**Kick-off: camera robot arm on a pedestal**

Firms that hire out photo booths want a robot that sweeps an action camera past guests at weddings, galas and product launches. Two people bring it in a van, set it up and run it all evening. We expect to build 150 a year.

**What it must do**
- Carry a 0.35 kg camera on six axes. The camera's cage is 68 x 54 x 30 mm, with two M3 threads 29 mm apart.
- Bring the lens 1.5 m out from the middle of the pedestal or, with the arm raised, 2.3 m above the floor, and sweep through 240° round the pedestal.
- At full reach, move the lens at 3 m/s sideways and 2.2 m/s up or down.
- Send pictures to the operator's screen by cable, as the radio bands are crowded at events.
- Show guests, at the camera, when a shot is about to start.

**Transport and site**
- At most 65 kg, and 1.3 x 0.65 x 0.5 m when packed.
- Indoors and dry, on 230 V through an ordinary IEC C13 lead.
- Floors may be 5 mm out under one foot. Every foot stays down during a shot.
- Screen and stop button between 0.75 and 1.2 m above the floor.
- Dark and matt, since it appears in guests' pictures.

**Safety**
- Guests stand close by. The arm must yield to a push, and the operator must be able to free it and move it by hand.
- It must not drop when power fails.
- The emergency stop follows category 3 of ISO 13849-1. The button takes a 100 N blow without its support giving way.

**Our shop**
We are a small sheet-metal and machining firm with some 3D printers. At this volume we will not pay for moulds or dies, and two fitters build every unit.

The designer's answer:

**What the brief means in loads**

The lens needs 1.5 m of reach, but the packed length is 1.3 m, so a single boom is out. Two links of 805 and 837 mm fold together and reach 1,642 mm.

I estimate the upper arm at 3.4 kg, the forearm at 0.85 kg, and wrist with camera at 1.0 kg. Held level, they load the shoulder with 9.81 x (3.4 x 0.48 + 0.85 x 1.22 + 1.0 x 1.64) = 42 N m. The elbow carries 12 N m. The stretched arm's inertia is about 5.2 kg m².

**Links that fold past each other**

If both links lay in one plane, the forearm would strike the upper tube long before it was folded. So the upper arm runs 102 mm to the side of the column's axis, and the forearm lies in the column's middle plane. The elbow's drive fills the space between. The elbow then folds 173° either way. For packing, the upper arm hangs beside the column and the forearm stands upright in front of it.

**Keeping the feet down**

Tipping sizes the base. The feet stand 192 mm to either side of the column's axis. The rear pair is only 155 mm behind it, but ballast and box put the machine's weight about 40 mm forward by estimate, so the lever there is much the same. Catching the falling arm at 45° with 50 N m of braking torque would be too much: 30 N m of weight, those 50, and 29 N at shoulder height, 1.08 m, which adds 31 N m. That makes 111 N m. The machine's 59 kg resists with 59 x 9.81 x 0.192 = 111 N m, and the arm's downward push adds 6, but at the full 90°/s the arm's outward pull adds about 8 N m and uses that up.

So with the arm raised, the controller lets shoulder and swing gain or lose speed no faster than in a stop, which takes 0.5 s from full speed. At 60° from upright, weight, braking, its push at shoulder height and the outward pulls of shoulder and swing then make 36 + 16 + 7 + 10 + 27 = 96 N m. With 26 across them from the swing's braking, that is about 100 against 111.

A 15 mm steel plate, 406 x 468 mm, supplies 22.4 kg of the machine's mass. Without it the base resists only 69 N m. Spreading the feet to the full 0.5 m width would give about 82 N m, still too little.

The rear feet have hand knobs. They extend 7 mm or retract 26 mm to suit the floor.

**A column sized by its cable**

The swing needs slack in the supply conduit. A 20 mm conduit coiled on a 40 mm radius is 100 mm across, so the column is 115 x 5 mm aluminium tube with a 105 mm bore. It is also stiff: 50 N m bends it by 0.24 mrad, or 0.4 mm at full reach. Its flange is welded on. The cap that seats the swing bearing is bonded, since welding would distort the seat.

**Three large drives**

*Swing.* A motor inside the column would be hard to reach. It hangs beside the column instead, behind a cover, and drives a fixed 60-tooth pulley through a 5:1 gearbox, a 20-tooth pinion and a 25 mm belt. At 15:1 and 90% efficiency, 1.25 N m becomes 17 N m rated. The 40 N m peak brings the stretched arm to 120°/s in 0.27 s. The crossed roller bearing sees about 2 x 60 / 0.066 = 1.8 kN from the shoulder's peak moment, against 22.3 kN static. A hardened pin in a curved track ends the travel at ±138°.

*Shoulder.* The same motor with a 50:1 planetary gearbox gives 56 N m rated, against 42 needed. The gearbox is rated at 60 N m, and its flange runs in taper roller bearings that carry the arm. The motor could peak at 80 N m, but a broken gearbox would drop the arm, so the controller holds the drive to 60 N m in all. From level, that leaves 60 - 42 = 18 N m for lifting, and the stretched arm takes 0.45 s to reach 90°/s instead of 0.21 s. The brake holds 1.3 x 50 = 65 N m.

*Elbow.* A belt from the shoulder would keep the motor off the arm. But inside the 40 mm tube its pulley radius is under 20 mm, and the 34 N m peak would pull 1.7 kN. So a 50 mm motor and a 50:1 strain wave set sit at the elbow. The set limits it to 16 N m rated, against 12. The brake holds 30 N m.

**Tubes for the arm**

Both links are drawn aluminium tube: 44.45 x 2 mm and 31.75 x 1.5 mm. The upper tube passes through three clamps on an 8 mm cheek plate, and dowels take the moment in shear. With 1 kg at the tilt axis, the forearm tube lets it sag 1.2 mm.

Twist is the weak point. With the forearm at right angles, most of the swing torque goes through the upper tube. At 40 N m, 615 mm of free tube turns 0.008 rad, which moves the camera 6.6 mm. A thicker tube would help but load the shoulder. Whether this sway may show during hard acceleration is to be asked of the buyer.

**A wrist of three equal servos**

Roll, tilt and pan use one smart servo type, rated 1.5 N m, with driver and absolute encoder inside. Tilt needs 0.35 x 9.81 x 0.14 = 0.5 N m for the camera. Printed shells hold the roll and tilt servos. A turned ring bonded into one of them carries the tilt bearings. The milled head holds the pan servo, and its opal top lights white or red for the guests.

**A screen that folds away**

In use, the display makes the machine about 835 mm deep. Its strut therefore folds 19°, to about 560 mm. A 100 N blow on the stop button puts 52 N m on the strut's pivot. An index plunger 65 mm above the pivot takes 805 N on a 10 mm pin. In the strut's 2 mm wall that is 40 MPa, well below the steel's 235 MPa.

**Stopping without dropping**

The button has two contacts on a two-channel safety relay. The controller brings the axes to rest, and after 0.5 s two contactors in series cut the large drives. Catching the lowering arm in that time takes 42 + 5.2 x 3.1 = 58 N m, just within the shoulder's 60. The real arm must be weighed, and slowed if heavier. The brakes close by spring.

Wrist and brakes lose their supply at the same moment, through two relays in series on the controller board. If there were only one and it stuck, the brakes could stay open. The safety relay watches both relays and both contactors, and refuses a reset if one has stuck.

**Processes without moulds**

At 150 a year, flat and folded covers are laser-cut sheet with black powder coat. Rounded shapes, such as the housing's corners, elbow shells and wrist shells, are printed in black ASA. Joint parts are turned or milled aluminium, with stainless steel shafts in the large motors. Motors, gearboxes, bearings, brakes, servos, supply and display are bought.

**One uncut camera lead**

The USB lead runs whole from the hub in the base, through two conduits and along the tubes. The root cover's 14 mm port passes its 12 x 6.4 mm plug. The arm carries 48 V at most, and mains stays under a screwed lid in the vented base box.

**Building and servicing**

The fitters bolt ballast, pan and column together, then fill and close the box. The swing joint and both shoulder drives follow, then the covers. The upper tube and elbow arrive as one unit, then forearm, wrist and camera, and last the strut and display. The elbow's shell parts along its middle, so its drive is reached with the arm in place.

**Check against the brief**

- Payload 0.35 kg, six axes: met.
- Reach and height: met. 1.64 m out against 1.5, and the lens at 2.58 m against 2.3 with the camera hanging upright.
- Sweep: met, 270° under control against 240°.
- Lens speed: met. 3.4 m/s sideways against 3, 2.6 m/s vertically against 2.2.
- Pictures by cable, guest signal, 230 V inlet: met.
- Dark and matt: met on covers, arm, feet and strut. Levelling feet, index plunger and the strut's nuts and sleeves are bought in black, as bright metal would show in the pictures.
- Mass: 59 kg by estimate against 65, to be confirmed by weighing.
- Packed size: met, about 1,155 x 560 x 426 mm, within 1,300 x 650 x 500.
- Floor 5 mm out: met, as the rear feet extend 7 mm.
- Feet stay down: not yet shown. By estimate it is about 100 N m against 111 under the controller's limit. The margin is small and rests on estimated masses, so it is still to be tested with the real ones. A power cut at full speed is worse, as step 3 shows.
- Screen and button height: met, about 0.88 to 1.03 m, within 0.75 to 1.2.
- Guests close by: not met. Nothing slows the arm when someone steps within reach, and at full swing it can injure a face.
- Yielding to a push and moving by hand: to be tested. It depends on friction in the 50:1 gearing. Without power the brakes stay shut, and the model has no hand release for them yet. Contact force on a guest must be measured too.
- Holding without power: not met at the wrist. Brakes hold swing, shoulder and elbow, but roll, tilt and pan have none, so the camera may swing down.
- Category 3: not yet shown. The large drives have two monitored contactors in series, and wrist and brakes two monitored relays. Failure rates and common causes of the whole stop, with its single brake on each large axis, are to be assessed before release.
- 100 N on the button: met.
- 150 a year without moulds or dies: met. Whether two fitters can build that many isn't shown; the hours per unit are to be worked out.
- Running all evening: not shown either. The heat in the closed shoulder housing and elbow must be calculated.

Shoulder and elbow have encoders only on their motors, so they must be homed in the dock. Belt life at peak torque is also to be tested, and so is the shoulder's gearbox, since a brake that closes on the moving arm can load it with 65 N m, above its 60 N m rating, so that brake must change.

**Next steps**

None of these changes is in the model that follows yet, and all hold up its release.

1. Fit a safety laser scanner that slows the arm before anyone steps within reach; field and speed are to be worked out. At full swing the arm carries 0.5 x 5.2 x 2.1² = 11 J, enough to injure a face.
2. Choose wrist servos with holding brakes. Roll's load is to be worked out, and the wrist may grow.
3. Give the brakes a hand release, and the shoulder a brake of about 1 N m, which still holds 50 N m against 42. Closing as the arm passes upright at full speed, the present one makes 65 N m, and the arm's push at shoulder height adds 58. That is 123 N m, above the feet's 111. The weaker one makes 50 + 45 = 95 N m.

design.py (build123d, millimetres) builds the pieces and their assembly, and ends with product, the parts list, where each made piece names the folder of its shop programs. Its other words: bodies: what moves as one, the first standing still; joins: how the copies of a body hold; joints: a tree, each at 0 in the pose drawn; stops: copies that meet at the end of a range; couples: gears, screws, belts and cables; cables: drawn only; order: each copy with the way it comes from, and how far; show: about six seconds of the product at work; yearly: how many are made in a year; spec: the ratings, loads, sizes and flows of such a product; drives: what moves each axis; tools: tool points with their payload; unit: two parts of one bought reducer or screw. Part 1 of 5:

FILE: design.py
"""Glambot: a six-axis camera arm on a pedestal. Millimetres and degrees."""
import math
from functools import cache

from build123d import *


X, Y, Z = Vector(1, 0, 0), Vector(0, 1, 0), Vector(0, 0, 1)
CUT = Mode.SUBTRACT
PITCH = {2.5: 0.45, 3: 0.5, 4: 0.7, 5: 0.8, 6: 1, 8: 1.25, 10: 1.5, 16: 1.5}  # M16 is the fine thread
TAP_DRILL = {2.5: 2.05, 3: 2.5, 4: 3.3, 5: 4.2, 6: 5, 8: 6.8, 10: 8.5, 16: 14.5}
CLEAR = {2.5: 2.9, 2.9: 3.4, 3: 3.4, 4: 4.5, 5: 5.5, 6: 6.6, 8: 9, 10: 11}
TIGHT = 0.02  # a dowel's hole is reamed so much under, and so much over in the piece that lifts off
PILOT, CLINCH_HOLE = 2.3, 5.4  # for a 2.9 tapping screw in a print; for an M4 self-clinching nut
TUBE_PLAY = 0.3  # in a bonded joint with drawn tube, whose sizes stray by 0.2


def aim(point, way):
    """A place at point whose z axis runs along way: where a screw's head bears."""
    return Plane(point, z_dir=way).location


def circle(pcd, count, first=0):
    """Points spread evenly on a pitch circle."""
    turns = [math.radians(first + 360 * k / count) for k in range(count)]
    return [(pcd / 2 * math.cos(a), pcd / 2 * math.sin(a)) for a in turns]


def pattern(points, z, way=Z):
    """Screw places at points of the plane z."""
    return [aim((x, y, z), way) for x, y in points]


def radial(radius, angle, z):
    """A screw place on a cylinder about z."""
    way = X.rotate(Axis.Z, angle)
    return aim(way * radius + Z * z, way)


SWING_Z, SHOULDER_Z = 982, 1080
UPPER_LENGTH, FORE_LENGTH = 805, 837
ARM_X = 102  # the upper arm lies beside the column, the forearm in its middle plane
PAN_X = -79  # the stem hangs beside the forearm
SHOULDER_LEAN, ELBOW_BEND, WRIST_TILT = 33.3, 119.2, 64
STRUT_PIVOT, STRUT_LEAN, STRUT_FOLD, STRUT_LENGTH = (96, 110), 22.7, 19, 910
DISPLAY_LEAN, DISPLAY_SEAT = 37, 36  # the strut meets the display 36 below its top edge

TURRET = Pos(0, 0, SWING_Z)
UPPER = Pos(0, 0, SHOULDER_Z) * Rot(-SHOULDER_LEAN, 0, 0)
ELBOW = UPPER * Pos(0, 0, UPPER_LENGTH)
DRIVE = ELBOW * Rot(0, 90, 0)  # z along the elbow's axis, x toward the shoulder
FORE = ELBOW * Rot(ELBOW_BEND, 0, 0)
FORE_DRIVE = FORE * Rot(0, 90, 0)
TIP = FORE * Pos(0, 0, FORE_LENGTH)
HEAD = TIP * Rot(-WRIST_TILT, 0, 0)
PAN = HEAD * Pos(PAN_X, 0, 0)
STRUT = Pos(0, *STRUT_PIVOT) * Rot(-STRUT_LEAN, 0, 0)

# ---------------------------------------------------------------- base
BASE_X, BASE_FRONT, BASE_BACK, BASE_LOW, BASE_TOP = 213, -312, 176, 27, 65
PAN_T, PAN_R, PAN_BEND = 3, 5, 88
BALLAST_T, BALLAST_INSET = 15, 10
BALLAST_TOP = BASE_TOP - PAN_T
BALLAST_LOW = BALLAST_TOP - BALLAST_T
FOOT_INSET, FOOT_D, FOOT_STUD, KNOB_STUD, FOOT_HEX = 21, 34, 60, 92, 21
FRONT_FEET = [(s * (BASE_X - FOOT_INSET), BASE_FRONT + FOOT_INSET) for s in (-1, 1)]
REAR_FEET = [(s * (BASE_X - FOOT_INSET), BASE_BACK - FOOT_INSET) for s in (-1, 1)]
KNOB_D, KNOB_Z = 36, 72

SHEET_T, SHEET_R = 2, 2
BOX_X, BOX_FRONT, BOX_TOP, BOX_LIP = 183, -280, 226, 20
BOX_EAVES = BOX_TOP - SHEET_T
BOX_SEAM = -45  # a narrow cover closes the back end of the left side
POST, POST_HEIGHT, POST_HOLE = 30, 154, 5.5
POST_ROWS = (7, 86, 147)
POST_X, POST_Y = BOX_X - SHEET_T - POST / 2, BOX_FRONT + SHEET_T + POST / 2
POST_BACK = -SHEET_T - POST / 2
POSTS = [Pos(x, y, BASE_TOP) * Rot(0, 0, turn) for x, y, turn in (
    (POST_X, POST_Y, 0), (-POST_X, POST_Y, -90), (POST_X, POST_BACK, 90), (-POST_X, POST_BACK, 180),
    (POST_HOLE, POST_Y, 0), (-POST_X, BOX_SEAM - POST / 2 - 1, -90))]
POST_SCREWS = [aim((p.position.X, p.position.Y, BALLAST_LOW), -Z) for p in POSTS]
BOX_ROWS = [BASE_TOP + row for row in POST_ROWS]
FRONT_SCREWS = [aim((s * (POST_X - POST_HOLE), BOX_FRONT, z), -Y) for s in (-1, 1) for z in BOX_ROWS] + [aim((0, BOX_FRONT, z), -Y) for z in BOX_ROWS[::2]]
RIGHT_SCREWS = [aim((BOX_X, y, z), X) for y in (POST_Y + POST_HOLE, POST_BACK - POST_HOLE) for z in BOX_ROWS]
LEFT_SCREWS = [aim((-BOX_X, p.position.Y + POST_HOLE, z), -X) for p in (POSTS[1], POSTS[5]) for z in BOX_ROWS]
SERVICE_SCREWS = [aim((-BOX_X, POST_BACK - POST_HOLE, z), -X) for z in BOX_ROWS]
BACK_SCREWS = [aim((s * (POST_X - POST_HOLE), 0, z), Y) for s in (-1, 1) for z in BOX_ROWS]
LID_SCREWS = pattern([(-125, BOX_FRONT + 12), (125, BOX_FRONT + 12), (12 - BOX_X, -241), (BOX_X - 12, -241)], BOX_TOP)
LID_WASHER = (4.3, 12, 1)  # under socket screws: mains lies below the lid, which opens only with a key
VENT, VENT_PITCH, VENT_ROWS, VENT_MIDDLE = (43, 3), (61, 6.5), 9, (-171.5, 115.5)
FAN = aim((SHEET_T - BOX_X, -205, 116), X)  # 80 mm fan behind the left vents
FAN_PITCH = 71.5
FAN_HOLES = [(a * FAN_PITCH / 2, b * FAN_PITCH / 2) for a in (-1, 1) for b in (-1, 1)]
FAN_SCREWS = [FAN * p for p in pattern(FAN_HOLES, -SHEET_T, -Z)]
FAN_CLIP = Plane((SHEET_T - BOX_X, -141, 137.5), x_dir=-Z, z_dir=X).location  # holds the fan's lead
SAFETY_RELAY = Plane((BOX_X - SHEET_T, -97, 176), x_dir=Z, z_dir=-X).location  # on the right side, above the vents
INLET = Plane((118, 0, 165), x_dir=-X, z_dir=Y).location  # IEC 60320 C14
INLET_CUT, INLET_HOLES = (27.5, 47.5), [(-20, 0), (20, 0)]
INLET_SCREWS = [INLET * p for p in pattern(INLET_HOLES, 3)]
PHONE_SOCKET = aim((-118, 0, 165), Y)
STRUT_GROMMET = aim((105, 0, 100), Y)

# Inside the box
TRAY_X, TRAY_FRONT, TRAY_BACK = 145, -245, -90
TRAY_GAP, SHELF_GAP = 8, 75
TRAY_Z = BASE_TOP + TRAY_GAP
SHELF_Z = TRAY_Z + SHEET_T + SHELF_GAP
SHELF_TOP = SHELF_Z + SHEET_T
TRAY_POSTS = [(s * (TRAY_X - 9), y) for s in (-1, 1) for y in (TRAY_FRONT + 9, TRAY_BACK - 9)]
SUPPLY = Pos(-12, -176, TRAY_Z + SHEET_T)
SUPPLY_HOLES = [(x, y) for x in (-75, 75) for y in (-25, 25)]
SUPPLY_SCREWS = [SUPPLY * p for p in pattern(SUPPLY_HOLES, -SHEET_T, -Z)]
EARTHS = [Pos(115, -103, TRAY_Z + SHEET_T), Plane((80, -SHEET_T, 130), x_dir=Z, z_dir=-Y).location,
          Plane((SHEET_T - BOX_X, -100, 152), x_dir=Z, z_dir=X).location]  # studs on the tray, beside the inlet and on the left side
CONTROLLER_SIZE, BOARD_T, BOARD_R = (110, 76), 1.6, 3
CONTROLLER_HOLES = [(a * (CONTROLLER_SIZE[0] / 2 - 5), b * (CONTROLLER_SIZE[1] / 2 - 5)) for a in (-1, 1) for b in (-1, 1)]
CONTROLLER_SOCKETS = dict(supply=(-37, -31), arm=(44, 12), display=(28, 31), stop=(48, -22), fan=(-48, -12), hub=(8, -33))
CONTROLLER = Pos(-70, -140, SHELF_Z + 10)
BOARD_RELAYS = [(-10, -5), (-10, 15)]  # K1 and K2, in series for wrist and brakes
EAR_T = 2  # the bought units stand on two ears: length, width and height
UNITS = {"converter": (74, 44, 26), "hub": (70, 40, 16), "relay": (40, 32, 42), "clamp": (76, 36, 24), "breaker": (36, 32, 30), "safety": (42, 96, 23)}
ON_SHELF = [(name, Pos(x, y, SHELF_TOP)) for name, x, y in (
    ("converter", -80, -216), ("hub", 20, -216), ("relay", 42, -124), ("relay", 104, -113), ("clamp", 60, -168), ("breaker", 100, -219))]
EARS = {name: pattern([(s * (length / 2 + 6), 0) for s in (-1, 1)], EAR_T) for name, (length, _, _) in UNITS.items()}
UNIT_SCREWS = [place * ear for name, place in ON_SHELF for ear in EARS[name]]
SAFETY_SCREWS = [SAFETY_RELAY * ear * Pos(0, 0, -EAR_T - SHEET_T) * Rot(180, 0, 0) for ear in EARS["safety"]]
LARGE_CLIP, SMALL_CLIP, LEG_GAP = (20, 12, 1.4, 5.3, 18), (3, 10, 1.2, 4.4, 9.5), 0.2  # P-clips: bore, width, band, hole and its distance
CONDUIT_CLIP = Pos(0, -97, SHELF_TOP)  # takes the conduit's pull
CLIP_SCREWS = [CONDUIT_CLIP * aim((LARGE_CLIP[4], 0, -SHEET_T), -Z), FAN_CLIP * aim((SMALL_CLIP[4], 0, -SHEET_T), -Z)]

# ---------------------------------------------------------------- column
COLUMN_D, COLUMN_WALL, COLUMN_TOP = 115, 5, 940
COLUMN_SPIGOT = COLUMN_D - 2 * COLUMN_WALL - 0.5
FLANGE_D, FLANGE_T = 170, 12
FLANGE_HOLES = circle(150, 8, 22.5)
COLUMN_LOW = BASE_TOP + FLANGE_T
PORT_D, PORT_RIM, PORT_BORE = 36, 46, 32
PORTS = [Pos(0, 0, 590) * Rot(0, 0, -90), Pos(0, 0, 165)]  # the conduit's port looks to -x, the box's to -y
CATCH_Z, CATCH_SIZE, CATCH_DEPTH, CATCH_EAR = 296, (40, 50), 14, 31
CATCH_SCREWS = [radial(COLUMN_D / 2 + 3, -90 + s * CATCH_EAR, 0) for s in (-1, 1)]
# Profiles of turned pieces: diameter, height and chamfer of each corner.
COLUMN_FLANGE = [(80, 0, 1), (FLANGE_D, 0, 1), (FLANGE_D, FLANGE_T, 1), (COLUMN_SPIGOT, FLANGE_T), (COLUMN_SPIGOT, FLANGE_T + 10, 1), (80, FLANGE_T + 10, 1)]

# ---------------------------------------------------------------- swing joint, heights from the top of its bearing
SWING_BORE, SWING_OD, SWING_B = 35, 95, 15
SWING_OUTER, SWING_INNER = circle(83, 8, 22.5), circle(45, 8, 22.5)
CAP_LOW = COLUMN_TOP - SWING_Z
CAP_SPIGOT = 30  # bonded into the column, since a weld would draw the bearing's seat
COLUMN_CAP = [(92, CAP_LOW - CAP_SPIGOT, 1), (COLUMN_SPIGOT, CAP_LOW - CAP_SPIGOT, 1), (COLUMN_SPIGOT, CAP_LOW), (107, CAP_LOW), (107, CAP_LOW + 4, 0.5), (101, CAP_LOW + 4),
              (101, 3 - SWING_B, 0.5), (SWING_OD + 0.02, 3 - SWING_B, 0.5), (SWING_OD + 0.02, -SWING_B), (70, -SWING_B, 0.5), (70, CAP_LOW + 8), (92, CAP_LOW + 8)]
BELT_PITCH, BELT_WIDTH, BELT_TEETH, BELT_LAND, BELT_BACK = 5, 25, 88, 0.572, 1.168  # HTD 5M
BELT_TOOTH = [(0.57, 1.95), (1.17, 1.49), (1.49, 0.57), (1.6, 0)]
WHEEL_TEETH, PINION_TEETH, PULLEY_WIDTH, BELT_LOW = 60, 20, 27, 2
GROOVE_DEPTH, GROOVE_MOUTH, GROOVE_FLOOR, GROOVE_R, TOOTH_R = 2.16, 3.25, 3.05, 1.48, 0.43  # HTD 5M pulley
WHEEL_TOP, WHEEL_BORE, WHEEL_SPIGOT, WHEEL_RELIEF = 28, 58, (89.9, 1.5), (68, 1)  # diameters and heights
CENTRING_RING = [(SWING_OD + 0.02, -4, 0.5), (100, -4, 0.3), (100, 1.4, 0.3), (90.01, 1.4, 0.3), (90.01, 0), (SWING_OD + 0.02, 0)]  # centres the wheel on the bearing
SWING_STOP, TRACK_R, TRACK_W, TRACK_DEPTH, STOP_PIN = 138, 33, 9, 8, (8, 24)  # a hardened pin in the deck runs in a track of the fixed wheel
TRACK_END = SWING_STOP - math.degrees((TRACK_W - STOP_PIN[0]) / 2 / TRACK_R)
STOP_PIN_AT, INDEX_AT = (0, TRACK_R), (0, -TRACK_R)  # opposite the pin, a sensor meets a magnet in the wheel at swing 0
SENSOR_SEAT = 6.1
WHEEL_R, PINION_R = (n * BELT_PITCH / (2 * math.pi) for n in (WHEEL_TEETH, PINION_TEETH))
BELT_SPAN = 115
for _ in range(20):  # the distance at which the belt is tight
    BELT_SLANT = math.asin((WHEEL_R - PINION_R) / BELT_SPAN)
    BELT_SPAN = (BELT_PITCH * BELT_TEETH - WHEEL_R * (math.pi + 2 * BELT_SLANT) - PINION_R * (math.pi - 2 * BELT_SLANT)) / (2 * math.cos(BELT_SLANT))
DECK_LOW, DECK_T = 33, 12
DECK_TOP = DECK_LOW + DECK_T
SWING_HUB = [(22, -4, 0.5), (SWING_BORE - 0.02, -4, 0.5), (SWING_BORE - 0.02, 0), (56, 0, 0.5), (56, DECK_LOW, 0.5), (SWING_BORE - 0.02, DECK_LOW),
             (SWING_BORE - 0.02, DECK_LOW + 5, 0.5), (22, DECK_LOW + 5, 0.5)]
MOUNT_LOW, MOUNT_T, MOUNT_SIZE = -14, 8, (74, 104)
MOUNT_POSTS = [(-BELT_SPAN + a * 27, b * 45) for a in (-1, 1) for b in (-1, 1)]
SPACER_LENGTH = DECK_LOW - MOUNT_LOW - MOUNT_T
MOUNT_SPACER = [(5.5, 0), (12, 0, 0.5), (12, SPACER_LENGTH, 0.5), (5.5, SPACER_LENGTH)]
SWING_GEAR_LENGTH, SWING_GEAR_PILOT, SWING_GEAR_HOLES = 56, 40, circle(52, 4, 45)
SWING_RATIO, SHOULDER_RATIO, ELBOW_RATIO = 5, 50, 50

# ---------------------------------------------------------------- shoulder housing, heights from the top of the swing bearing
CASE_LEFT, CASE_RIGHT, CASE_Y, CASE_TOP, CASE_LOW = -161, 61, 56, 145, -205
CASE_STEP, CASE_R = -36, 45  # the hanging part ends at the column; its two outer corners are round
CAP_X, CAP_Z, TUB_Z = CASE_LEFT + CASE_R, 88, -147  # seams of the corner pieces
CASE_IN = CASE_Y - SHEET_T
PRINT_WALL, TONGUE = 3, 15
COLLAR_D, COLLAR_LOW = 118, -40
SHIELD_R, CONDUIT_D, CONDUIT_X = 63, 20, -140
AXIS_H = SHOULDER_Z - SWING_Z
FACE_X, FACE_T = 47, 12
FACE_FEET, FACE_PINS = [(FACE_X + FACE_T / 2, y) for y in (-44, -30, 30, 44)], [(FACE_X + FACE_T / 2, y) for y in (-8, 8)]
SHOULDER_GEAR_LENGTH, SHOULDER_GEAR_PILOT, SHOULDER_GEAR_HOLES = 81, 64, circle(79, 8, 22.5)
OUTPUT_D, OUTPUT_REACH = 40, 20
OUTPUT_PIN, *OUTPUT_HOLES = circle(31.5, 8)  # ISO 9409-1-31.5
SWING_MOTOR = Pos(-BELT_SPAN, 0, MOUNT_LOW - SWING_GEAR_LENGTH) * Rot(180, 0, 0)
SHOULDER_MOTOR = Pos(FACE_X - SHOULDER_GEAR_LENGTH, 0, AXIS_H) * Rot(0, -90, 0)
MOTORS = [TURRET * SWING_MOTOR, TURRET * SHOULDER_MOTOR]
FACE_SCREWS = [SHOULDER_MOTOR * p for p in pattern(SHOULDER_GEAR_HOLES, -SHOULDER_GEAR_LENGTH - FACE_T + 4.5, -Z)]


def both_covers(points):
    """Screw places at points (x, z) of the front cover, then of the rear cover."""
    return [aim((x, s * CASE_Y, z), Y * s) for s in (-1, 1) for x, z in points]


COVER_SCREWS = both_covers([(42, DECK_LOW + DECK_T / 2), (-72, DECK_LOW + DECK_T / 2)])
COLLAR_SCREWS = both_covers([(-28, 7), (50, 7)])
TUB_SCREWS = both_covers([(CAP_X + 8, TUB_Z - 8), (CASE_STEP - 26, CASE_LOW + 9), (CASE_STEP - 9, -30)])
TOP_SCREWS = pattern([(CAP_X + 8, y) for y in (-42, 42)], CASE_TOP)
STRAP_SIZE, STRAP_T, STRAP_DEPTH = (24, 100), 4, 4.1  # a tapped strap behind each seam of the end cover
STRAP_HOLES = [(x, y) for x in (-8, 8) for y in (-45, 45)]
STRAPS = [Plane((CASE_LEFT + STRAP_DEPTH, 0, z), x_dir=Z * up, z_dir=X).location for z, up in ((CAP_Z, 1), (TUB_Z, -1))]
END_SCREWS = [strap * p for strap in STRAPS for p in pattern(STRAP_HOLES, -STRAP_DEPTH, -Z)]  # of each four, two in the end cover and two in the corner piece
SIDE_SCREWS = [aim((CASE_RIGHT, y, z), X) for y in (-47, 47) for z in (AXIS_H - 26, AXIS_H + 36)]
TUB_PORT, TUB_SEAT = aim((CONDUIT_X, 0, CASE_LOW), -Z), 7.5  # the fitting's flange bears on a seat inside
LOOP_PORT, LOOP_THREAD = aim((-76, CASE_Y, -40), Y), 25  # the shoulder's conduit leaves the rear cover, below the belt
HOOK_X, HOOK_W, HOOK_TOP, HOOK_END, HOOK_PEG, DOCK_DEPTH = -85, 15, 113, -53, 22, 14
BLOCK_X, BLOCK_Z, BLOCK_SIZE = 3, 76, (14, 47)
DOCK_SCREWS = [aim((x, -CASE_IN, z), Y) for x, z in ((HOOK_X, HOOK_TOP - 10), (HOOK_X, 55), (BLOCK_X, BLOCK_Z + 16), (BLOCK_X, BLOCK_Z - 16))]
HOOK_SENSOR = (-65, HOOK_TOP - HOOK_W / 2)
DOCK_SENSORS = [aim((x, -CASE_Y, z), Y) for x, z in (HOOK_SENSOR, (BLOCK_X, BLOCK_Z))]

# ---------------------------------------------------------------- the two large motors, z from the front face backward
MOTOR_D, MOTOR_PILOT, MOTOR_END, PILOT_H = 80, 50, 56, 2.5
MOTOR_HOLES, MOTOR_SEAT, FRONT_WALL = circle(42, 4, 45), 4.5, 10  # its screws go from inside into the gearbox
STATOR_Z, REAR_BEARING_Z = 17, 44
LARGE_MOTOR = dict(od=70, stack=18, ends=5, gap=51, bore=40, rim=2)
MOTOR_HOUSING = [(27, -PILOT_H), (MOTOR_PILOT - 0.03, -PILOT_H, 0.5), (MOTOR_PILOT - 0.03, 0), (MOTOR_D, 0, 0.5), (MOTOR_D, MOTOR_END - 3, 0.5), (74.02, MOTOR_END - 3, 0.5),
                 (74.02, REAR_BEARING_Z - 0.5), (70.05, REAR_BEARING_Z - 0.5, 0.5), (70.05, STATOR_Z), (67, STATOR_Z), (67, FRONT_WALL), (32.03, FRONT_WALL, 0.5), (32.03, 1), (27, 1)]
MOTOR_CAP = [(28.01, REAR_BEARING_Z, 0.5), (73.98, REAR_BEARING_Z, 0.5), (73.98, MOTOR_END - 3), (MOTOR_D, MOTOR_END - 3, 0.5), (MOTOR_D, MOTOR_END, 0.5),
             (23, MOTOR_END), (23, REAR_BEARING_Z + 8.1), (28.01, REAR_BEARING_Z + 8.1)]
CAP_SCREWS = [radial(MOTOR_D / 2, angle, 48.5) for angle in (0, 120, 240)]
LEAD_PORT = radial(MOTOR_D / 2, 70, 40)
MOTOR_TAIL, MAGNET_D, MAGNET_T = 76.5, 6, 2.5
MOTOR_SHAFT = [(0, -28), (13.99, -28, 0.5), (13.99, 0), (15.01, 0, 0.3), (15.01, 10), (19, 10), (19, 12), (44, 12, 0.5), (44, STATOR_Z - 2), (39.97, STATOR_Z - 2), (39.97, 38, 0.5),
               (16, 38), (16, REAR_BEARING_Z), (12.01, REAR_BEARING_Z), (12.01, 53, 0.3), (9.99, 53), (9.99, MOTOR_TAIL, 0.5), (0, MOTOR_TAIL)]
HUB_SET = radial(12, 180, -13)  # holds the gearbox's input hub on the shaft
SHAFT_KEY, BRAKE_KEY = (5, 20, 14, -15), (3, 10, 10, 63)  # DIN 6885: width, length, shaft, middle
BRAKE_LENGTH, BRAKE_HOLES, CARRIER_D, CARRIER_T = 14.5, circle(50, 3, 30), 64, 4
LARGE_BRAKE = (56, BRAKE_LENGTH, BRAKE_KEY)
DRIVER_D, DRIVER_HOLES, DRIVER_Z, STACK_GAP = 62, circle(55, 3, 90), MOTOR_TAIL + 3, 18
STACK_Z = DRIVER_Z + BOARD_T + STACK_GAP  # the elbow's driver stands behind the shoulder's

# ---------------------------------------------------------------- upper arm, from the shoulder's axis
ROOT_IN, ROOT_OUT, ROOT_Y, ROOT_LOW, ROOT_TOP, ROOT_CORNER = 65, 139, 35, -40, 182, (16, 28)
CHEEK_T, ROOT_WALL = 8, 2.6
CHEEK_X = ROOT_IN + CHEEK_T
UPPER_D, UPPER_WALL, UPPER_START, UPPER_END = 44.45, 2, -36, UPPER_LENGTH - 42  # the tube runs past the shoulder's axis and stiffens the cheek
CLAMP_ROWS, CLAMP_T, CLAMP_Y, CLAMP_LUG, CLAMP_SLIT, CLAMP_BORE = (-28.5, 100, 140), 16, 32, (19, 32, 16), 2, UPPER_D + 0.15
CLAMP_HOLES = (-26, -12, 12, 26)
CLAMPS = [Pos(ARM_X, 0, z) for z in CLAMP_ROWS]
CHEEK_SCREWS = [aim((ROOT_IN - ARM_X, y, 0), -X) for y in CLAMP_HOLES]
CLAMP_PINS = [aim((ROOT_IN - ARM_X, y, 0), -X) for y in (-19, 19)]  # they take the arm's moment in shear
TUBE_PIN, TUBE_PIN_D = aim((ROOT_IN - ARM_X, 0, 0), -X), 5  # in the lowest clamp: a slot in the tube's end stops and clocks on it
ROOT_SEAM = 168  # above it the cover's inner half is a piece of its own
SADDLE_SCREWS = [aim((ROOT_IN, y, ROOT_SEAM + 6), -X) for y in (-12, 12)]
PINCH_SCREW = aim((27, CLAMP_LUG[2], 0), Y)
ROOT_SCREWS = [aim((14, s * ROOT_Y, 0), Y * s) for s in (-1, 1)]
CABLE_BOX, CHANNEL, ROOT_COLLAR = (75, 102, 26, 124, 10), (94, 110, 6, 166, 9), (55, 196)  # x from, to, z from, to, height; diameter and end
CABLE_ROOM, LID_Y = (37, 113), -ROOT_Y - CABLE_BOX[4] - SHEET_T
CABLE_LID_SCREWS = [aim((x, LID_Y, z), -Y) for x in (CABLE_BOX[0] + 6, CABLE_BOX[1] - 6) for z in (CABLE_BOX[2] + 6, CABLE_BOX[3] - 6)]
LOOP_END, FITTING_D, FITTING_R = Plane((88, LID_Y, 101), x_dir=X, z_dir=-Y).location, 23, 15
ROOT_PORT, TUBE_PORT = aim((84, ROOT_Y, 72), Y), Pos(ARM_X, 0, 0) * radial(UPPER_D / 2, -120, 54)
ROOT_PORT_D = 14  # passes the camera lead's plug
CLIP_SIZE, CLIP_CABLE, CABLE_D = (23, 10, 7), 6.3, 4
UPPER_CLIPS = [Pos(ARM_X, 0, z) * Rot(0, 0, 180) for z in (315, 505, 686)]

# ---------------------------------------------------------------- elbow, z along its axis from the forearm's middle
SHELL_IN, SHELL_OUT, SHELL_R, SHELL_EDGE, SHELL_WALL, SHELL_POD = 24, 128, 38.8, 22, 2.4, 38
SHELL_ROWS = [(-108, 77, 127, 25, 24.5), (-88, 71, SHELL_OUT, 30.5, 24), (-66, 65, SHELL_OUT, 36, 23), (-46, 57, SHELL_OUT, 38.4, SHELL_EDGE), (-24, 45, SHELL_OUT, SHELL_R, SHELL_EDGE),
              (0, SHELL_POD, SHELL_OUT, SHELL_R, SHELL_EDGE)]  # height along the arm, x from, x to, half depth, corner radius
NECK_SCREWS = [Pos(ARM_X, 0, 0) * radial(UPPER_D / 2 + 2, angle, -78) for angle in (-25, 155)]
BARREL_SCREWS = [aim((36, s * (SHELL_R - 0.5), 0), Y * s) for s in (-1, 1)]
# The elbow's drive
DRIVE_D, OUTPUT_Z, OUTPUT_B, FLEX_Z, SPLINE_Z, SPLINE_W = 72, 19, 10, 35, 56.4, 6.5
DRIVE_SEAM, DRIVE_END, DRIVE_FLAT = SPLINE_Z + 3, 108, 32
RETAINER_HOLES, SPLINE_HOLES, FLEX_HOLES, KNUCKLE_HOLES = circle(63, 6), circle(54, 12, 15), circle(19, 6), circle(21, 6, 30)
DRIVE_HOLES, FLEX_BORE, FLEX_BOSS = circle(66.5, 4, 45), 10, 3.6
SMALL_MOTOR, SMALL_STATOR_Z, SMALL_BEARINGS, SMALL_TAIL = dict(od=50, stack=14, ends=4, gap=35, bore=26, rim=1.6), 80, (69, 97), 118.5
LID_LOW, LID_TOP, LID_D = 99, 104.5, 52
LID_RADIALS = [radial(DRIVE_D / 2 - 0.2, angle, (LID_LOW + LID_TOP) / 2) for angle in (60, 180, 300)]
SMALL_KEY, SMALL_BRAKE_HOLES, BRAKE_SINK = (2, 8, 8, 109), circle(42, 3), 3.2
SMALL_BRAKE = (48, SMALL_TAIL - LID_TOP, SMALL_KEY)
ENCODER_D, ENCODER_HOLES, ENCODER_GAP = 32, circle(24, 2, 90), 3
RETAINER = [(47, OUTPUT_Z - 5, 0.5), (DRIVE_D, OUTPUT_Z - 5, 0.3), (DRIVE_D, OUTPUT_Z, 0.3), (47, OUTPUT_Z, 0.5)]
RETAINER_GAP = 0.15  # the retainer bears on the bearing's split outer ring, not on the housing
GEAR_HOUSING = [(55.01, OUTPUT_Z + RETAINER_GAP, 0.5), (DRIVE_D, OUTPUT_Z + RETAINER_GAP, 0.3), (DRIVE_D, DRIVE_SEAM, 0.3), (60.02, DRIVE_SEAM, 0.3), (60.02, SPLINE_Z), (48, SPLINE_Z, 0.5),
                (48, OUTPUT_Z + OUTPUT_B), (55.01, OUTPUT_Z + OUTPUT_B)]
ELBOW_HUB = [(0, OUTPUT_Z - 2.9), (29.99, OUTPUT_Z - 2.9, 0.5), (29.99, OUTPUT_Z + OUTPUT_B), (37, OUTPUT_Z + OUTPUT_B, 0.3), (37, FLEX_Z - 1, 0.3), (27, FLEX_Z - 1), (27, FLEX_Z),
             (FLEX_BORE - 0.02, FLEX_Z), (FLEX_BORE - 0.02, FLEX_Z + 3, 0.5), (0, FLEX_Z + 3)]
ELBOW_HOUSING = [(60.02, DRIVE_SEAM, 0.3), (DRIVE_D, DRIVE_SEAM, 0.3), (DRIVE_D, DRIVE_END, 0.3), (LID_D + 0.02, DRIVE_END, 0.5), (LID_D + 0.02, LID_LOW), (50.05, LID_LOW, 0.3),
                 (50.05, SMALL_STATOR_Z), (47.6, SMALL_STATOR_Z), (47.6, SMALL_BEARINGS[0] + 6), (19.01, SMALL_BEARINGS[0] + 6, 0.3), (19.01, SMALL_BEARINGS[0]), (15.5, SMALL_BEARINGS[0]),
                 (15.5, SMALL_BEARINGS[0] - 1), (60.02, SMALL_BEARINGS[0] - 1)]
ELBOW_LID = [(19.01, SMALL_BEARINGS[1], 0.3), (26, SMALL_BEARINGS[1], 0.3), (26, LID_LOW), (LID_D - 0.02, LID_LOW, 0.3), (LID_D - 0.02, LID_TOP, 0.3), (15.5, LID_TOP),
             (15.5, SMALL_BEARINGS[1] + 6.1), (19.01, SMALL_BEARINGS[1] + 6.1)]
WAVE_TOP = SPLINE_Z + SPLINE_W + 4.6
ELBOW_SHAFT = [(0, SPLINE_Z + 0.3), (7.99, SPLINE_Z + 0.3, 0.3), (7.99, WAVE_TOP), (8.005, WAVE_TOP + 1), (8.005, SMALL_BEARINGS[0] + 6), (11, SMALL_BEARINGS[0] + 6), (11, SMALL_STATOR_Z - 4),
               (29, SMALL_STATOR_Z - 4, 0.3), (29, SMALL_STATOR_Z - 2), (25.97, SMALL_STATOR_Z - 2), (25.97, SMALL_BEARINGS[1] - 1, 0.5), (11, SMALL_BEARINGS[1] - 1), (11, SMALL_BEARINGS[1]),
               (8.005, SMALL_BEARINGS[1]), (8.005, LID_TOP - 1), (7.99, LID_TOP), (7.99, SMALL_TAIL, 0.3), (0, SMALL_TAIL)]
WAVE_SET_Z, WAVE_FLAT = WAVE_TOP - 2.3, 3.5
GREASE_PORT = radial(DRIVE_D / 2 - 0.2, 0, WAVE_SET_Z)  # the key reaches the wave generator's set screw here too
PLUG_END, PLUG_FLOOR, PLUG_D = -100, -42, UPPER_D - 2 * UPPER_WALL - TUBE_PLAY
ELBOW_PLUG = [(32, PLUG_END, 0.5), (PLUG_D, PLUG_END, 1), (PLUG_D, UPPER_END - UPPER_LENGTH), (44, UPPER_END - UPPER_LENGTH), (44, -DRIVE_FLAT, 0.5), (0, -DRIVE_FLAT), (0, PLUG_FLOOR), (32, PLUG_FLOOR)]
PLUG_HOLES, PLUG_PORT, MOTOR_PORT = [(x, y) for x in (-9, 1) for y in (-8, 8)], (15, 0), (-6.5, 0)  # ways for brake and encoder leads, and for the motor's
PLUG_PINS = [(-17, 0), (2, 0)]  # they take the twist about the tube
PLUG_PORT_DEPTH, PLUG_SEAT = 19, ARM_X - 24
PLUG_SCREWS = [Pos(ARM_X, 0, 0) * p for p in pattern(PLUG_HOLES, PLUG_FLOOR, -Z)]

# ---------------------------------------------------------------- forearm, from the elbow's axis
KNUCKLE_X, KNUCKLE_Y, KNUCKLE_BACK, KNUCKLE_FRONT, KNUCKLE_NOSE, KNUCKLE_R, KNUCKLE_EDGE = 19, 24, -23, 84, (18, 66), 14, 3
KNUCKLE_POCKET, KNUCKLE_FLOOR, KNUCKLE_BOSS, KNUCKLE_RELIEF = 31, 4, 37, (76, 12.5)
FORE_D, FORE_WALL, FORE_START, FORE_END = 31.75, 1.5, 41, -222  # its far end is measured from the tilt axis
KNUCKLE_SCREW = aim((0, KNUCKLE_Y - 2.5, 56), Y)
BUFFER, BUFFER_H = aim((-7, KNUCKLE_Y, 8), Y), 15
FORE_CLIPS = [Pos(0, 0, z) * Rot(0, 0, 35) for z in (140, 340, 540)]

# ---------------------------------------------------------------- wrist, from the tilt axis
SERVO_W, SERVO_L, SERVO_H, SERVO_END, HORN_D, HORN_H, SERVO_SHAFT, SERVO_FLAT = 28.5, 46.5, 34, 11.25, 22, 6, (8, 11), 3.5
SERVO_HOLES = [(x, y) for x in (14, 31) for y in (-8, 8)]
CROSS_HOLE = HORN_H + 4.5  # through the servo's shaft
TIP_IN, TIP_OUT, TIP_Y, TIP_END, TIP_R, TIP_WALL = -16.5, 38, 16.8, 16.5, 6, 2.4
SLEEVE_D, SLEEVE_START, SLEEVE_END, TIP_START, NECK_D, NECK_END = 39, -237, -188, -168, 30, -34
RING_SPIGOT, RING_START, RING_SEAM, BOND = 27, 6, 20, 0.3
ROLL_SERVO = Plane((0, 0, TIP_START + 2.5), x_dir=X, z_dir=-Z).location
TILT_SERVO = Plane((1, 0, 0), x_dir=-Z, z_dir=-X).location
ROLL_BEARINGS, ROLL_SET_Z, ROLL_PIN_Z = (-217, -191), -177.5, -230
CIRCLIP_Z = ROLL_BEARINGS[1] + 7
SPINDLE_D, SPINDLE_END = FORE_D - 2 * FORE_WALL - TUBE_PLAY, -172
ROLL_SPINDLE = [(20, -262, 0.5), (SPINDLE_D, -262, 1), (SPINDLE_D, FORE_END), (31.5, FORE_END), (31.5, FORE_END + 3, 0.3), (23.5, FORE_END + 3), (23.5, ROLL_BEARINGS[0]), (20.01, ROLL_BEARINGS[0]),
                (20.01, SPINDLE_END, 0.5), (8.02, SPINDLE_END, 0.3), (8.02, SPINDLE_END - 12), (0, SPINDLE_END - 12), (0, -236), (20, -236)]
CIRCLIP_GROOVE = (19, CIRCLIP_Z, 1.3)  # DIN 471, 20 x 1.2
TILT = Rot(0, -90, 0)  # z along the tilt axis, toward the head
TILT_BEARINGS, TILT_SET_Z, TILT_END, TILT_PINS = (17, 29), 11, 37, [(-4.5, 0), (4.5, 0)]
TILT_SHAFT = [(8.02, 5.5, 0.3), (19, 5.5, 0.5), (19, 16), (17.5, 16), (17.5, TILT_BEARINGS[0]), (15.01, TILT_BEARINGS[0]), (15.01, TILT_END, 0.3), (0, TILT_END), (0, 17.5), (8.02, 17.5)]
NECK_RING = [(24.02, RING_START, 0.3), (RING_SPIGOT, RING_START, 0.3), (RING_SPIGOT, RING_SEAM), (NECK_D, RING_SEAM), (NECK_D, -NECK_END, 0.3), (24.02, -NECK_END, 0.3), (24.02, TILT_BEARINGS[1]),
             (21, TILT_BEARINGS[1]), (21, TILT_BEARINGS[0] + 5), (24.02, TILT_BEARINGS[0] + 5)]
SHELL_SCREWS = [aim((x, 4.4, z), Y) for x, z in ((-14.3, -200.5), (14.3, -200.5), (-10, -124), (-10, -84), (31, -84), (31, -43), (-10, -19))]
SHELL_PINS = [aim((x, 5, z), Y) for x, z in ((-8, -32), (22, -174))]  # they locate one shell on the other
ROLL_SERVO_SCREWS = [ROLL_SERVO * p for p in pattern(SERVO_HOLES[2:], 5)]
TILT_SERVO_SCREWS = [TILT_SERVO * p for p in pattern(SERVO_HOLES, 1 - TIP_OUT, -Z)]
RELEASE = aim((13, -TIP_Y, -63), -Y)
BLISTER, TIP_PORTS = (-156, -100, 7, 12), (-124, -108)  # from, to, height and width of the cable entry; where the cables pass its wall
HEAD_IN, HEAD_OUT, HEAD_Y, HEAD_LOW, HEAD_TOP, HEAD_R, HEAD_WALL, HEAD_FLOOR = -35, -100, 19, -32, 22, 5, 2, 3
HEAD_SEAT, HEAD_LEDGE = TILT_END + 3, 8.5  # the wall that the tilt shaft's screw bears on, and its top
DIFFUSER_H, DIFFUSER_WALL, DIFFUSER_LIP = 11, 1.6, 7
PAN_SERVO = Plane((PAN_X, 0, HEAD_LOW + HEAD_FLOOR), x_dir=X, z_dir=-Z).location
PAN_SERVO_SCREWS = [PAN_SERVO * p for p in pattern(SERVO_HOLES, HEAD_FLOOR)]
DIFFUSER_SCREWS = [aim((x, HEAD_Y, HEAD_TOP - 3.5), Y) for x in (-88, -47)]
HEAD_PORT, HEAD_GROMMET = aim((HEAD_IN, 0, HEAD_TOP - 3), X), (5, 6, 4.1)  # notch, rim and bore
HEAD_SOCKET, LASER_SEAT = 15.04, 6.1
LASER_LEAN = 20  # its beam passes in front of the camera
LASER = aim((-94.2, -8, HEAD_LOW), -Z.rotate(Axis.X, -LASER_LEAN)) * Pos(0, 0, -1.1)
TIP_MAGNET, HEAD_MAGNET = aim((BLOCK_X, TIP_Y - TIP_WALL, -60), -Y), aim((HOOK_SENSOR[0], HEAD_Y - HEAD_WALL, -23.5), -Y)  # they face the dock's sensors
SOUND_HOLES = [aim((HEAD_OUT, y, 12), -X) for y in (-11.5, -7.5, -3.5)]  # beside the beeper
HEAD_BOARD_SIZE, HEAD_BOARD_GAP = (52, 28), 3
HEAD_BOARD = Pos(-69, 0, HEAD_LOW + HEAD_FLOOR + SERVO_H + HEAD_BOARD_GAP)
HEAD_BOARD_HOLES = [(PAN_X + x - HEAD_BOARD.position.X, y) for x, y in SERVO_HOLES[::3]]
HEAD_SOCKETS = dict(line=(11.5, 9.5), servo=(19.5, -9.8), laser=(-21.3, 4.2))
STEM_TOP, STEM_LOW, STEM_T, STEM_WAIST, STEM_HEAD, STEM_FOOT, STEM_SOLE = -35.5, -106, 15, 16, 23, 36, 5
STEM_SCREWS = pattern([(-14.5, 0), (14.5, 0)], STEM_LOW + STEM_SOLE)
STEM_CLAMP = aim((0, SERVO_FLAT + 6, -42), Y)
STEM_PIN = aim((0, 0, HEAD_LOW + HEAD_FLOOR - CROSS_HOLE), X)  # it carries the camera's weight and the pan torque; the thumb screw takes out the play
CAGE_SIZE, CAGE_X, CAGE_WALL, LENS, FILTER_D = (68, 30, 54), 6, 2.5, (-10, -140), 48
CAMERA_PORT = aim((30, -2, STEM_LOW - CAGE_SIZE[2] + CAGE_WALL + 1.05), -Z)  # USB-C

# ---------------------------------------------------------------- strut and display
STRUT_W, STRUT_WALL, STRUT_TAIL, STOP_D, WASHER_T = 25, 2, 24, 10, 2
MITRE = 90 - DISPLAY_LEAN - STRUT_LEAN
BRACKET_T, BRACKET_R, BRACKET_Y, BRACKET_TOP, BRACKET_FOOT = 3, 3, (86, 150), 186, 27
BRACKET_IN = STRUT_W / 2 + WASHER_T
STOPS = [(STRUT * Pos(0, (STRUT_W + STOP_D) / 2, 48)).position, (STRUT * Rot(STRUT_FOLD, 0, 0) * Pos(0, (STRUT_W + STOP_D) / 2, -16)).position]
BRACKET_SCREWS = pattern([(s * (BRACKET_IN + 16), y) for s in (-1, 1) for y in (94, 142)], BASE_TOP + BRACKET_T)
LATCH_Z, LATCH_THREAD, LATCH_PIN, LATCH_TRAVEL, LATCH_LENGTH, BOSS_D = 65, 16, 10, 8, 26, 25  # an index plunger locks the strut where it is used
LATCH = STRUT * aim((-STRUT_W / 2 - 0.5 - LATCH_LENGTH, 0, LATCH_Z), -X)
BOSS_LENGTH = -LATCH.position.X - BRACKET_IN - BRACKET_T
STRUT_PORTS = [aim((0, -STRUT_W / 2, STRUT_LENGTH - 40), -Y), aim((0, -STRUT_W / 2, 40), -Y)]
END_PLATE, END_PLATE_T = (56, -66, -18), 3
DISPLAY = STRUT * Pos(0, 0, STRUT_LENGTH) * Rot(STRUT_LEAN + DISPLAY_LEAN, 0, 0) * Pos(0, END_PLATE_T, DISPLAY_SEAT)  # the middle of its back's top edge, y toward the operator
DISPLAY_W, DISPLAY_H, DISPLAY_D, BEZEL = 194, 128, 20, 3
PLATE_SCREWS = [aim((x, -END_PLATE_T, z), -Y) for x in (-21, 21) for z in (-27, -58)]
DISPLAY_SCREWS = [aim((x, 0, z), -Y) for x in (-68, 68) for z in (-16, -80)]
POD_W, POD_LOW, POD_TOP, POD_BACK, POD_FRONT, POD_WALL = 34, -17, 46, -14, 21, 2.5
STOP_BUTTON = aim((0, POD_FRONT, POD_TOP - POD_W / 2 - 1), Y)
POD_SCREWS = [aim((x, POD_BACK - SHEET_T, -9), -Y) for x in (-9, 9)]  # through lid and pod into nuts in the display's housing
POD_LID_SCREWS = [aim((x, POD_BACK - SHEET_T, 10), -Y) for x in (-12.5, 12.5)]
POD_GLAND = aim((0, POD_BACK - SHEET_T, 3), -Y)


# ================================================================ features that many pieces share
def slab(x0, x1, y0, y1, z0, z1, mode=Mode.ADD):
    with Locations(((x0 + x1) / 2, (y0 + y1) / 2, (z0 + z1) / 2)):
        Box(abs(x1 - x0), abs(y1 - y0), abs(z1 - z0), mode=mode)


def rod(d, z0, z1, mode=Mode.ADD):
    with Locations((0, 0, (z0 + z1) / 2)):
        Cylinder(d / 2, abs(z1 - z0), mode=mode)


def drill(places, d, depth, start=0):
    """Holes from start below each screw place, depth deep."""
    with Locations(*places):
        rod(d, -start, -start - depth, CUT)


def tap(places, d, depth, start=0):
    """Blind threads, drilled three pitches deeper."""
    drill(places, d, depth, start)
    drill(places, TAP_DRILL[d], depth + 3 * PITCH[d], start)


def chamfered(profile):
    """The corners (radius, z) of a turned profile, with its chamfers worked in."""
    points, corners = [Vector(p[0] / 2, p[1]) for p in profile], []
    for k, p in enumerate(points):
        beside = (points[k - 1], points[(k + 1) % len(points)])
        corners += [p + (q - p).normalized() * profile[k][2] for q in beside] if len(profile[k]) > 2 else [p]
    return [(p.X, p.Y) for p in corners]


def outline(points, plane=Plane.XY, radius=0):
    """A sketch of a polygon, its corners rounded if a radius is given."""
    with BuildSketch(plane) as sketch:
        with BuildLine():
            Polyline(*points, close=True)
        make_face()
        if radius:
            fillet(sketch.vertices(), radius)
    return sketch.sketch


def rounded(x0, x1, y0, y1, radius, plane=Plane.XY):
    """A sketch of a rectangle with round corners."""
    with BuildSketch(plane) as sketch:
        with Locations(((x0 + x1) / 2, (y0 + y1) / 2)):
            RectangleRounded(abs(x1 - x0), abs(y1 - y0), radius)
    return sketch.sketch


def turned(profile):
    revolve(outline(chamfered(profile), Plane.XZ), Axis.Z)


def hexagon(across, z0, z1, mode=Mode.ADD):
    with BuildSketch(Plane.XY.offset(z0)) as sketch:
        RegularPolygon(across / 2, 6, major_radius=False)
    extrude(sketch.sketch, z1 - z0, mode=mode)


def flange(middle, outward, toward, width, leg, t=SHEET_T, r=SHEET_R, angle=90):
    """A bend and its straight leg. middle lies on the sheet's edge, on the face that it folds toward."""
    a = math.radians(angle)
    arc = lambda radius, turn: Vector(radius * math.sin(turn), r - radius * math.cos(turn))
    run = Vector(math.cos(a), math.sin(a)) * leg
    with BuildSketch(Plane(middle, x_dir=outward, z_dir=outward.cross(toward))) as section:
        with BuildLine():
            for radius in (r, r + t):
                ThreePointArc(arc(radius, 0), arc(radius, a / 2), arc(radius, a))
            Polyline(arc(r, a), arc(r, a) + run, arc(r + t, a) + run, arc(r + t, a))
            Line(arc(r, 0), arc(r + t, 0))
        make_face()
    extrude(section.sketch, width / 2, both=True)

def key_seat(key):
    """The floor of a DIN 6885 keyway on the +x side of a shaft along z."""
    width, _, shaft, middle = key
    return Plane((shaft / 2 - 0.6 * width, 0, middle), x_dir=Z, z_dir=X).location


def keyway(key):
    with BuildSketch(Plane(key_seat(key))) as seat:
        SlotOverall(key[1], key[0])
    extrude(seat.sketch, key[0], mode=CUT)


# ================================================================ standard parts
CAP_HEAD = {2.5: (4.5, 2), 3: (5.5, 2.5), 4: (7, 3), 5: (8.5, 4), 6: (10, 5), 8: (13, 6)}  # head diameter, key
BUTTON_HEAD = {2.5: (4.7, 1.5), 3: (5.7, 2), 4: (7.6, 2.5), 5: (9.5, 3)}
NUT = {3: (5.5, 2.4, 0), 4: (7, 3.2, 0), 5: (8, 4.7, 0), 6: (10, 5.2, 1.8), 8: (13, 6.8, 2.4), 10: (16, 5, 0), 12: (14, 2, 0), 16: (19, 3, 0), 22: (26, 3, 0), 25: (30, 4, 0)}  # across flats, height, nylon collar
WASHER = {3: (3.2, 7, 0.5), 4: (4.3, 9, 0.8), 5: (5.3, 10, 1), 8: (8.4, 20, WASHER_T)}
LOCK_WASHER, TILT_SHIM = (4.1, 7.6, 0.9), (15.05, 21, 1)
BEARING = {"698": (8, 19, 6, 11.5), "6001": (12, 28, 8, 17.1), "6002": (15, 32, 9, 20.4), "6802": (15, 24, 5, 17.9), "6804": (20, 32, 7, 23.8)}


@cache
def make_screw(standard, d, length):
    with BuildPart() as screw:
        if standard == "TAPPING":
            turned([(0, -length), (0.6, -length), (d, 0.8 * d - length), (d, 0), (5.5, 0), (5.5, 1.4), (3.6, 2.4), (0, 2.4)])
            with Locations((0, 0, 2.4)), PolarLocations(0, 2, angular_range=180):
                Box(3, 0.7, 2.6, mode=CUT)
            return screw.part
        shank = [(0, -length), (d, -length, 0.7 * PITCH[d])]
        if standard == "ISO4762":
            (head, key), top = CAP_HEAD[d], d
            turned(shank + [(d, 0), (head, 0), (head, top, 0.08 * d), (0, top)])
        elif standard == "ISO7380":
            (head, key), top = BUTTON_HEAD[d], 0.55 * d
            turned(shank + [(d, 0), (head, 0), (head, 0.15 * top), (0.9 * head, 0.42 * top), (0.7 * head, 0.76 * top), (0.45 * head, top), (0, top)])
        elif standard == "ISO10642":
            key, top = BUTTON_HEAD[d][1], 0
            turned(shank + [(d, -0.62 * d), (2.24 * d, 0), (0, 0)])
        else:
            key, top = d / 2, 0
            turned(shank + [(d, 0), (0, 0)])
        hexagon(key, top - (0.5 if standard == "ISO4762" else 0.35) * d, top, CUT)
    return screw.part


@cache
def make_nut(d):
    across, height, collar = NUT[d]
    with BuildPart() as nut:
        hexagon(across, 0, height)
        if collar:
            rod(0.88 * across, height, height + collar)
        Hole(d / 2)
    return nut.part


@cache
def make_sleeve(bore, outside, length):
    """A washer, spacer, dowel pin or magnet, standing on z = 0."""
    with BuildPart() as sleeve:
        rod(outside, 0, length)
        if bore:
            Hole(bore / 2)
    return sleeve.part


def make_standoff(length, stud):
    with BuildPart() as standoff:
        hexagon(7, 0, length)
        rod(4, -stud, 0)
        rod(4, length - 7, length, CUT)
    return standoff.part


def make_clinch_nut():
    with BuildPart() as nut:
        turned([(4, -0.9), (5.4, -0.9), (5.4, 0), (7.9, 0), (7.9, 2), (4, 2)])
    return nut.part


def make_key(key):
    width, length, _, _ = key
    with BuildPart() as part:
        with BuildSketch():
            SlotOverall(length, width)
        extrude(amount=width)
        chamfer(part.faces().filter_by(Axis.Z).edges(), 0.2 if width < 5 else 0.3)
    return part.part


def make_circlip():
    with BuildPart() as clip:
        turned([(19, 0), (23.4, 0), (23.4, 1.2), (19, 1.2)])
        slab(0, 14, -1.5, 1.5, 0, 1.2, CUT)
    return clip.part


@cache
def make_inner_ring(name):
    bore, _, width, split = BEARING[name]
    with BuildPart() as ring:
        turned([(bore, 0, 0.2), (split, 0), (split, width), (bore, width, 0.2)])
    return ring.part


@cache
def make_outer_ring(name):
    # Balls, cage and seals are drawn as one with the outer ring
    _, outside, width, split = BEARING[name]
    land = outside - (outside - split) / 2.4
    with BuildPart() as ring:
        turned([(split + 0.1, 0.3), (land, 0.3), (land, 0), (outside, 0, 0.2), (outside, width, 0.2), (land, width), (land, width - 0.3), (split + 0.1, width - 0.3)])
    return ring.part


def make_roller_outer(outside, width, pitch, roller, holes=()):
    """Outer ring of a crossed roller bearing; the V is the rollers' track."""
    track, h = pitch + 0.5, 0.707 * roller
    with BuildPart() as ring:
        turned([(track, 0), (outside, 0, 0.5), (outside, width, 0.5), (track, width), (track, width / 2 + h), (track + 2 * h, width / 2), (track, width / 2 - h)])
        if holes:
            with Locations(*pattern(holes, width)):
                CounterBoreHole(2.25, 4, 4.4)
    return ring.part


def make_roller_inner(bore, width, pitch, roller, holes=()):
    # The row of rollers is drawn as one ridge on the inner ring
    track, h = pitch - 0.5, 0.707 * roller
    with BuildPart() as ring:
        turned([(bore, 0, 0.5), (track, 0), (track, width / 2 - h), (pitch, width / 2 - h), (pitch + 2 * h, width / 2), (pitch, width / 2 + h), (track, width / 2 + h), (track, width), (bore, width, 0.5)])
        if holes:
            drill(pattern(holes, width), 4, width)
    return ring.part


# ================================================================ bought units
def make_foot(top):
    # Its rubber sole is drawn as part of the pad
    with BuildPart() as foot:
        turned([(0, 0), (FOOT_D, 0, 1), (FOOT_D, 6), (28, 10.5), (16, 14), (10, 14), (10, top, 1), (0, top)])
        hexagon(17, 14, FOOT_HEX)
    return foot.part


def make_star_knob():
    with BuildPart() as knob:
        rod(KNOB_D, 9, 24)
        with PolarLocations(KNOB_D / 2 + 3, 5):
            rod(15, 9, 24, CUT)
        fillet(knob.edges().filter_by(Axis.Z), 2.5)
        chamfer(knob.faces().sort_by(Axis.Z)[-1].edges(), 1.2)
        rod(17, 0, 9)
        rod(10, 0, 20, CUT)
    return knob.part


def make_supply():
    with BuildPart() as supply:
        slab(-112.5, 112.5, -62, 62, 0, 41)
        slab(95.5, 112.5, -60, 62, 8, 41, CUT)
        slab(98, 111, -44, 44, 8, 20)
        with Locations((104.5, 0, 0)), GridLocations(0, 9.5, 1, 9):
            rod(6, 20, 22)  # terminal screws
        with Locations((-60, 15, 0)):
            rod(58, 38, 41, CUT)  # its fan
            rod(28, 38, 40)
        with Locations((35, 0, 41)), GridLocations(8, 0, 12, 1):
            Box(3, 80, 2, mode=CUT)
        drill(pattern(SUPPLY_HOLES, 0, -Z), 4, 5)
    return supply.part


def make_unit(name):
    """A cased unit with two screw ears and a terminal ledge along its back."""
    length, width, height = UNITS[name]
    with BuildPart() as unit:
        extrude(rounded(-length / 2 - 10, length / 2 + 10, -8, 8, 3), EAR_T)
        extrude(rounded(-length / 2, length / 2, -width / 2, width / 2, 2), height)
        slab(4 - length / 2, length / 2 - 4, width / 2 - 8, width / 2, 10, height, CUT)
        with Locations((0, width / 2 - 4, 0)), GridLocations(length / 5, 0, 4, 1):
            rod(5, 10, 12)
        drill(EARS[name], CLEAR[4], EAR_T)
    return unit.part


def make_board_relay():
    # Its soldered pins are left out
    with BuildPart() as relay:
        slab(-14.5, 14.5, -6.25, 6.25, 0, 25)
    return relay.part


def make_p_clip(bore, width, t, hole, reach):
    r, bend, end = (bore + t) / 2, 1 + t / 2, reach + width / 2  # to the middle of the band: the loop, the upper leg's bend
    centre, upper = r + t / 2, 1.5 * t + LEG_GAP
    fall = math.degrees(math.asin((centre - upper - bend) / (r + bend)))
    root = (r + bend) * math.cos(math.radians(fall))
    with BuildPart() as clip:
        with BuildLine(Plane.XZ) as path:
            Line((end, t / 2), (0, t / 2))
            CenterArc((0, centre), r, -90, -270 - fall)
            CenterArc((root, upper + bend), bend, 180 - fall, 90 + fall)
            Line((root, upper), (end, upper))
        with BuildSketch(Plane((end, 0, t / 2), x_dir=Y, z_dir=-X)):
            Rectangle(width, t)
        sweep(path=path.line)
        drill(pattern([(reach, 0)], 5), hole, 5)
        fillet(clip.edges().filter_by(Axis.Z).group_by(Axis.X)[-1], 0.4 * width)
    return clip.part


def make_fan_frame():
    with BuildPart() as frame:
        for z in (0, 21):
            extrude(rounded(-40, 40, -40, 40, 4, Plane.XY.offset(z)), 4)
        rod(79.5, 0, 25)
        rod(76.4, 0, 25, CUT)
        with PolarLocations(0, 2, 20, 180):
            slab(-38.5, 38.5, -2, 2, 0, 3)
        with Locations(*FAN_HOLES):
            rod(7.5, 0, 25)
        rod(35, 0, 3)
        rod(8, 3, 18)
        drill(pattern(FAN_HOLES, 25), 4.3, 25)
    return frame.part


def make_fan_rotor():
    with BuildPart() as rotor:
        with PolarLocations(26, 7), Locations(Location((0, 0, 14), (40, 0, 0))):
            Box(24, 22, 1.2)
        rod(74.5, 4, 24, Mode.INTERSECT)
        rod(35, 4, 24)
        rod(8.1, 4, 18.1, CUT)
    return rotor.part


def make_inlet():
    with BuildPart() as inlet:
        extrude(outline([(-15.5, -25.75), (15.5, -25.75), (25, -4), (25, 4), (15.5, 25.75), (-15.5, 25.75), (-25, 4), (-25, -4)]), 3)
        extrude(rounded(-13.5, 13.5, -23.5, 23.5, 2), -24)
        extrude(outline([(-12, -21), (12, -21), (12, -10), (7, -5), (-7, -5), (-12, -10)], Plane.XY.offset(3)), -17, mode=CUT)
        with Locations((-7, -15), (0, -11), (7, -15)):
            slab(-1, 1, -2, 2, -14, 0)
            slab(-0.4, 0.4, -2.4, 2.4, -32, -24)
        slab(-9, 9, 8, 20, 3, 6)  # rocker
        slab(-11, 11, -3, 4, 3, 4)  # fuse drawer
        drill(pattern(INLET_HOLES, 3), CLEAR[3], 3)
    return inlet.part


def make_grommet(hole, rim, bore, panel=SHEET_T, front=1.5, back=1.5):
    with BuildPart() as bush:
        turned([(bore, front), (rim, front, min(front / 3, 1)), (rim, 0), (hole, 0), (hole, -panel), (rim, -panel), (rim, -panel - back), (bore, -panel - back)])
    return bush.part


def make_arm_connector():
    """Its stub points to -z, its mouth to -y."""
    with BuildPart() as fitting:
        with BuildSketch() as ring:
            Circle(FITTING_D / 2)
            Circle(CONDUIT_D / 2 - 2, mode=CUT)
        revolve(ring.sketch, Axis((0, -FITTING_R, 0), X), 90)
        turned([(CONDUIT_D - 4, 0), (CONDUIT_D, 0), (CONDUIT_D, -2.5), (CONDUIT_D - 4, -2.5)])
        with Locations(aim((0, -FITTING_R, FITTING_R), -Y)):
            rod(FITTING_D + 1, 0, 10)
            rod(CONDUIT_D + 0.4, 0, 10, CUT)
    return fitting.part


def make_loop_connector():
    with BuildPart() as fitting:
        turned([(CONDUIT_D - 3, -8), (LOOP_THREAD, -8, 0.5), (LOOP_THREAD, 0), (29, 0), (29, 12, 1), (CONDUIT_D + 0.4, 12), (CONDUIT_D + 0.4, 0), (CONDUIT_D - 3, 0)])
    return fitting.part
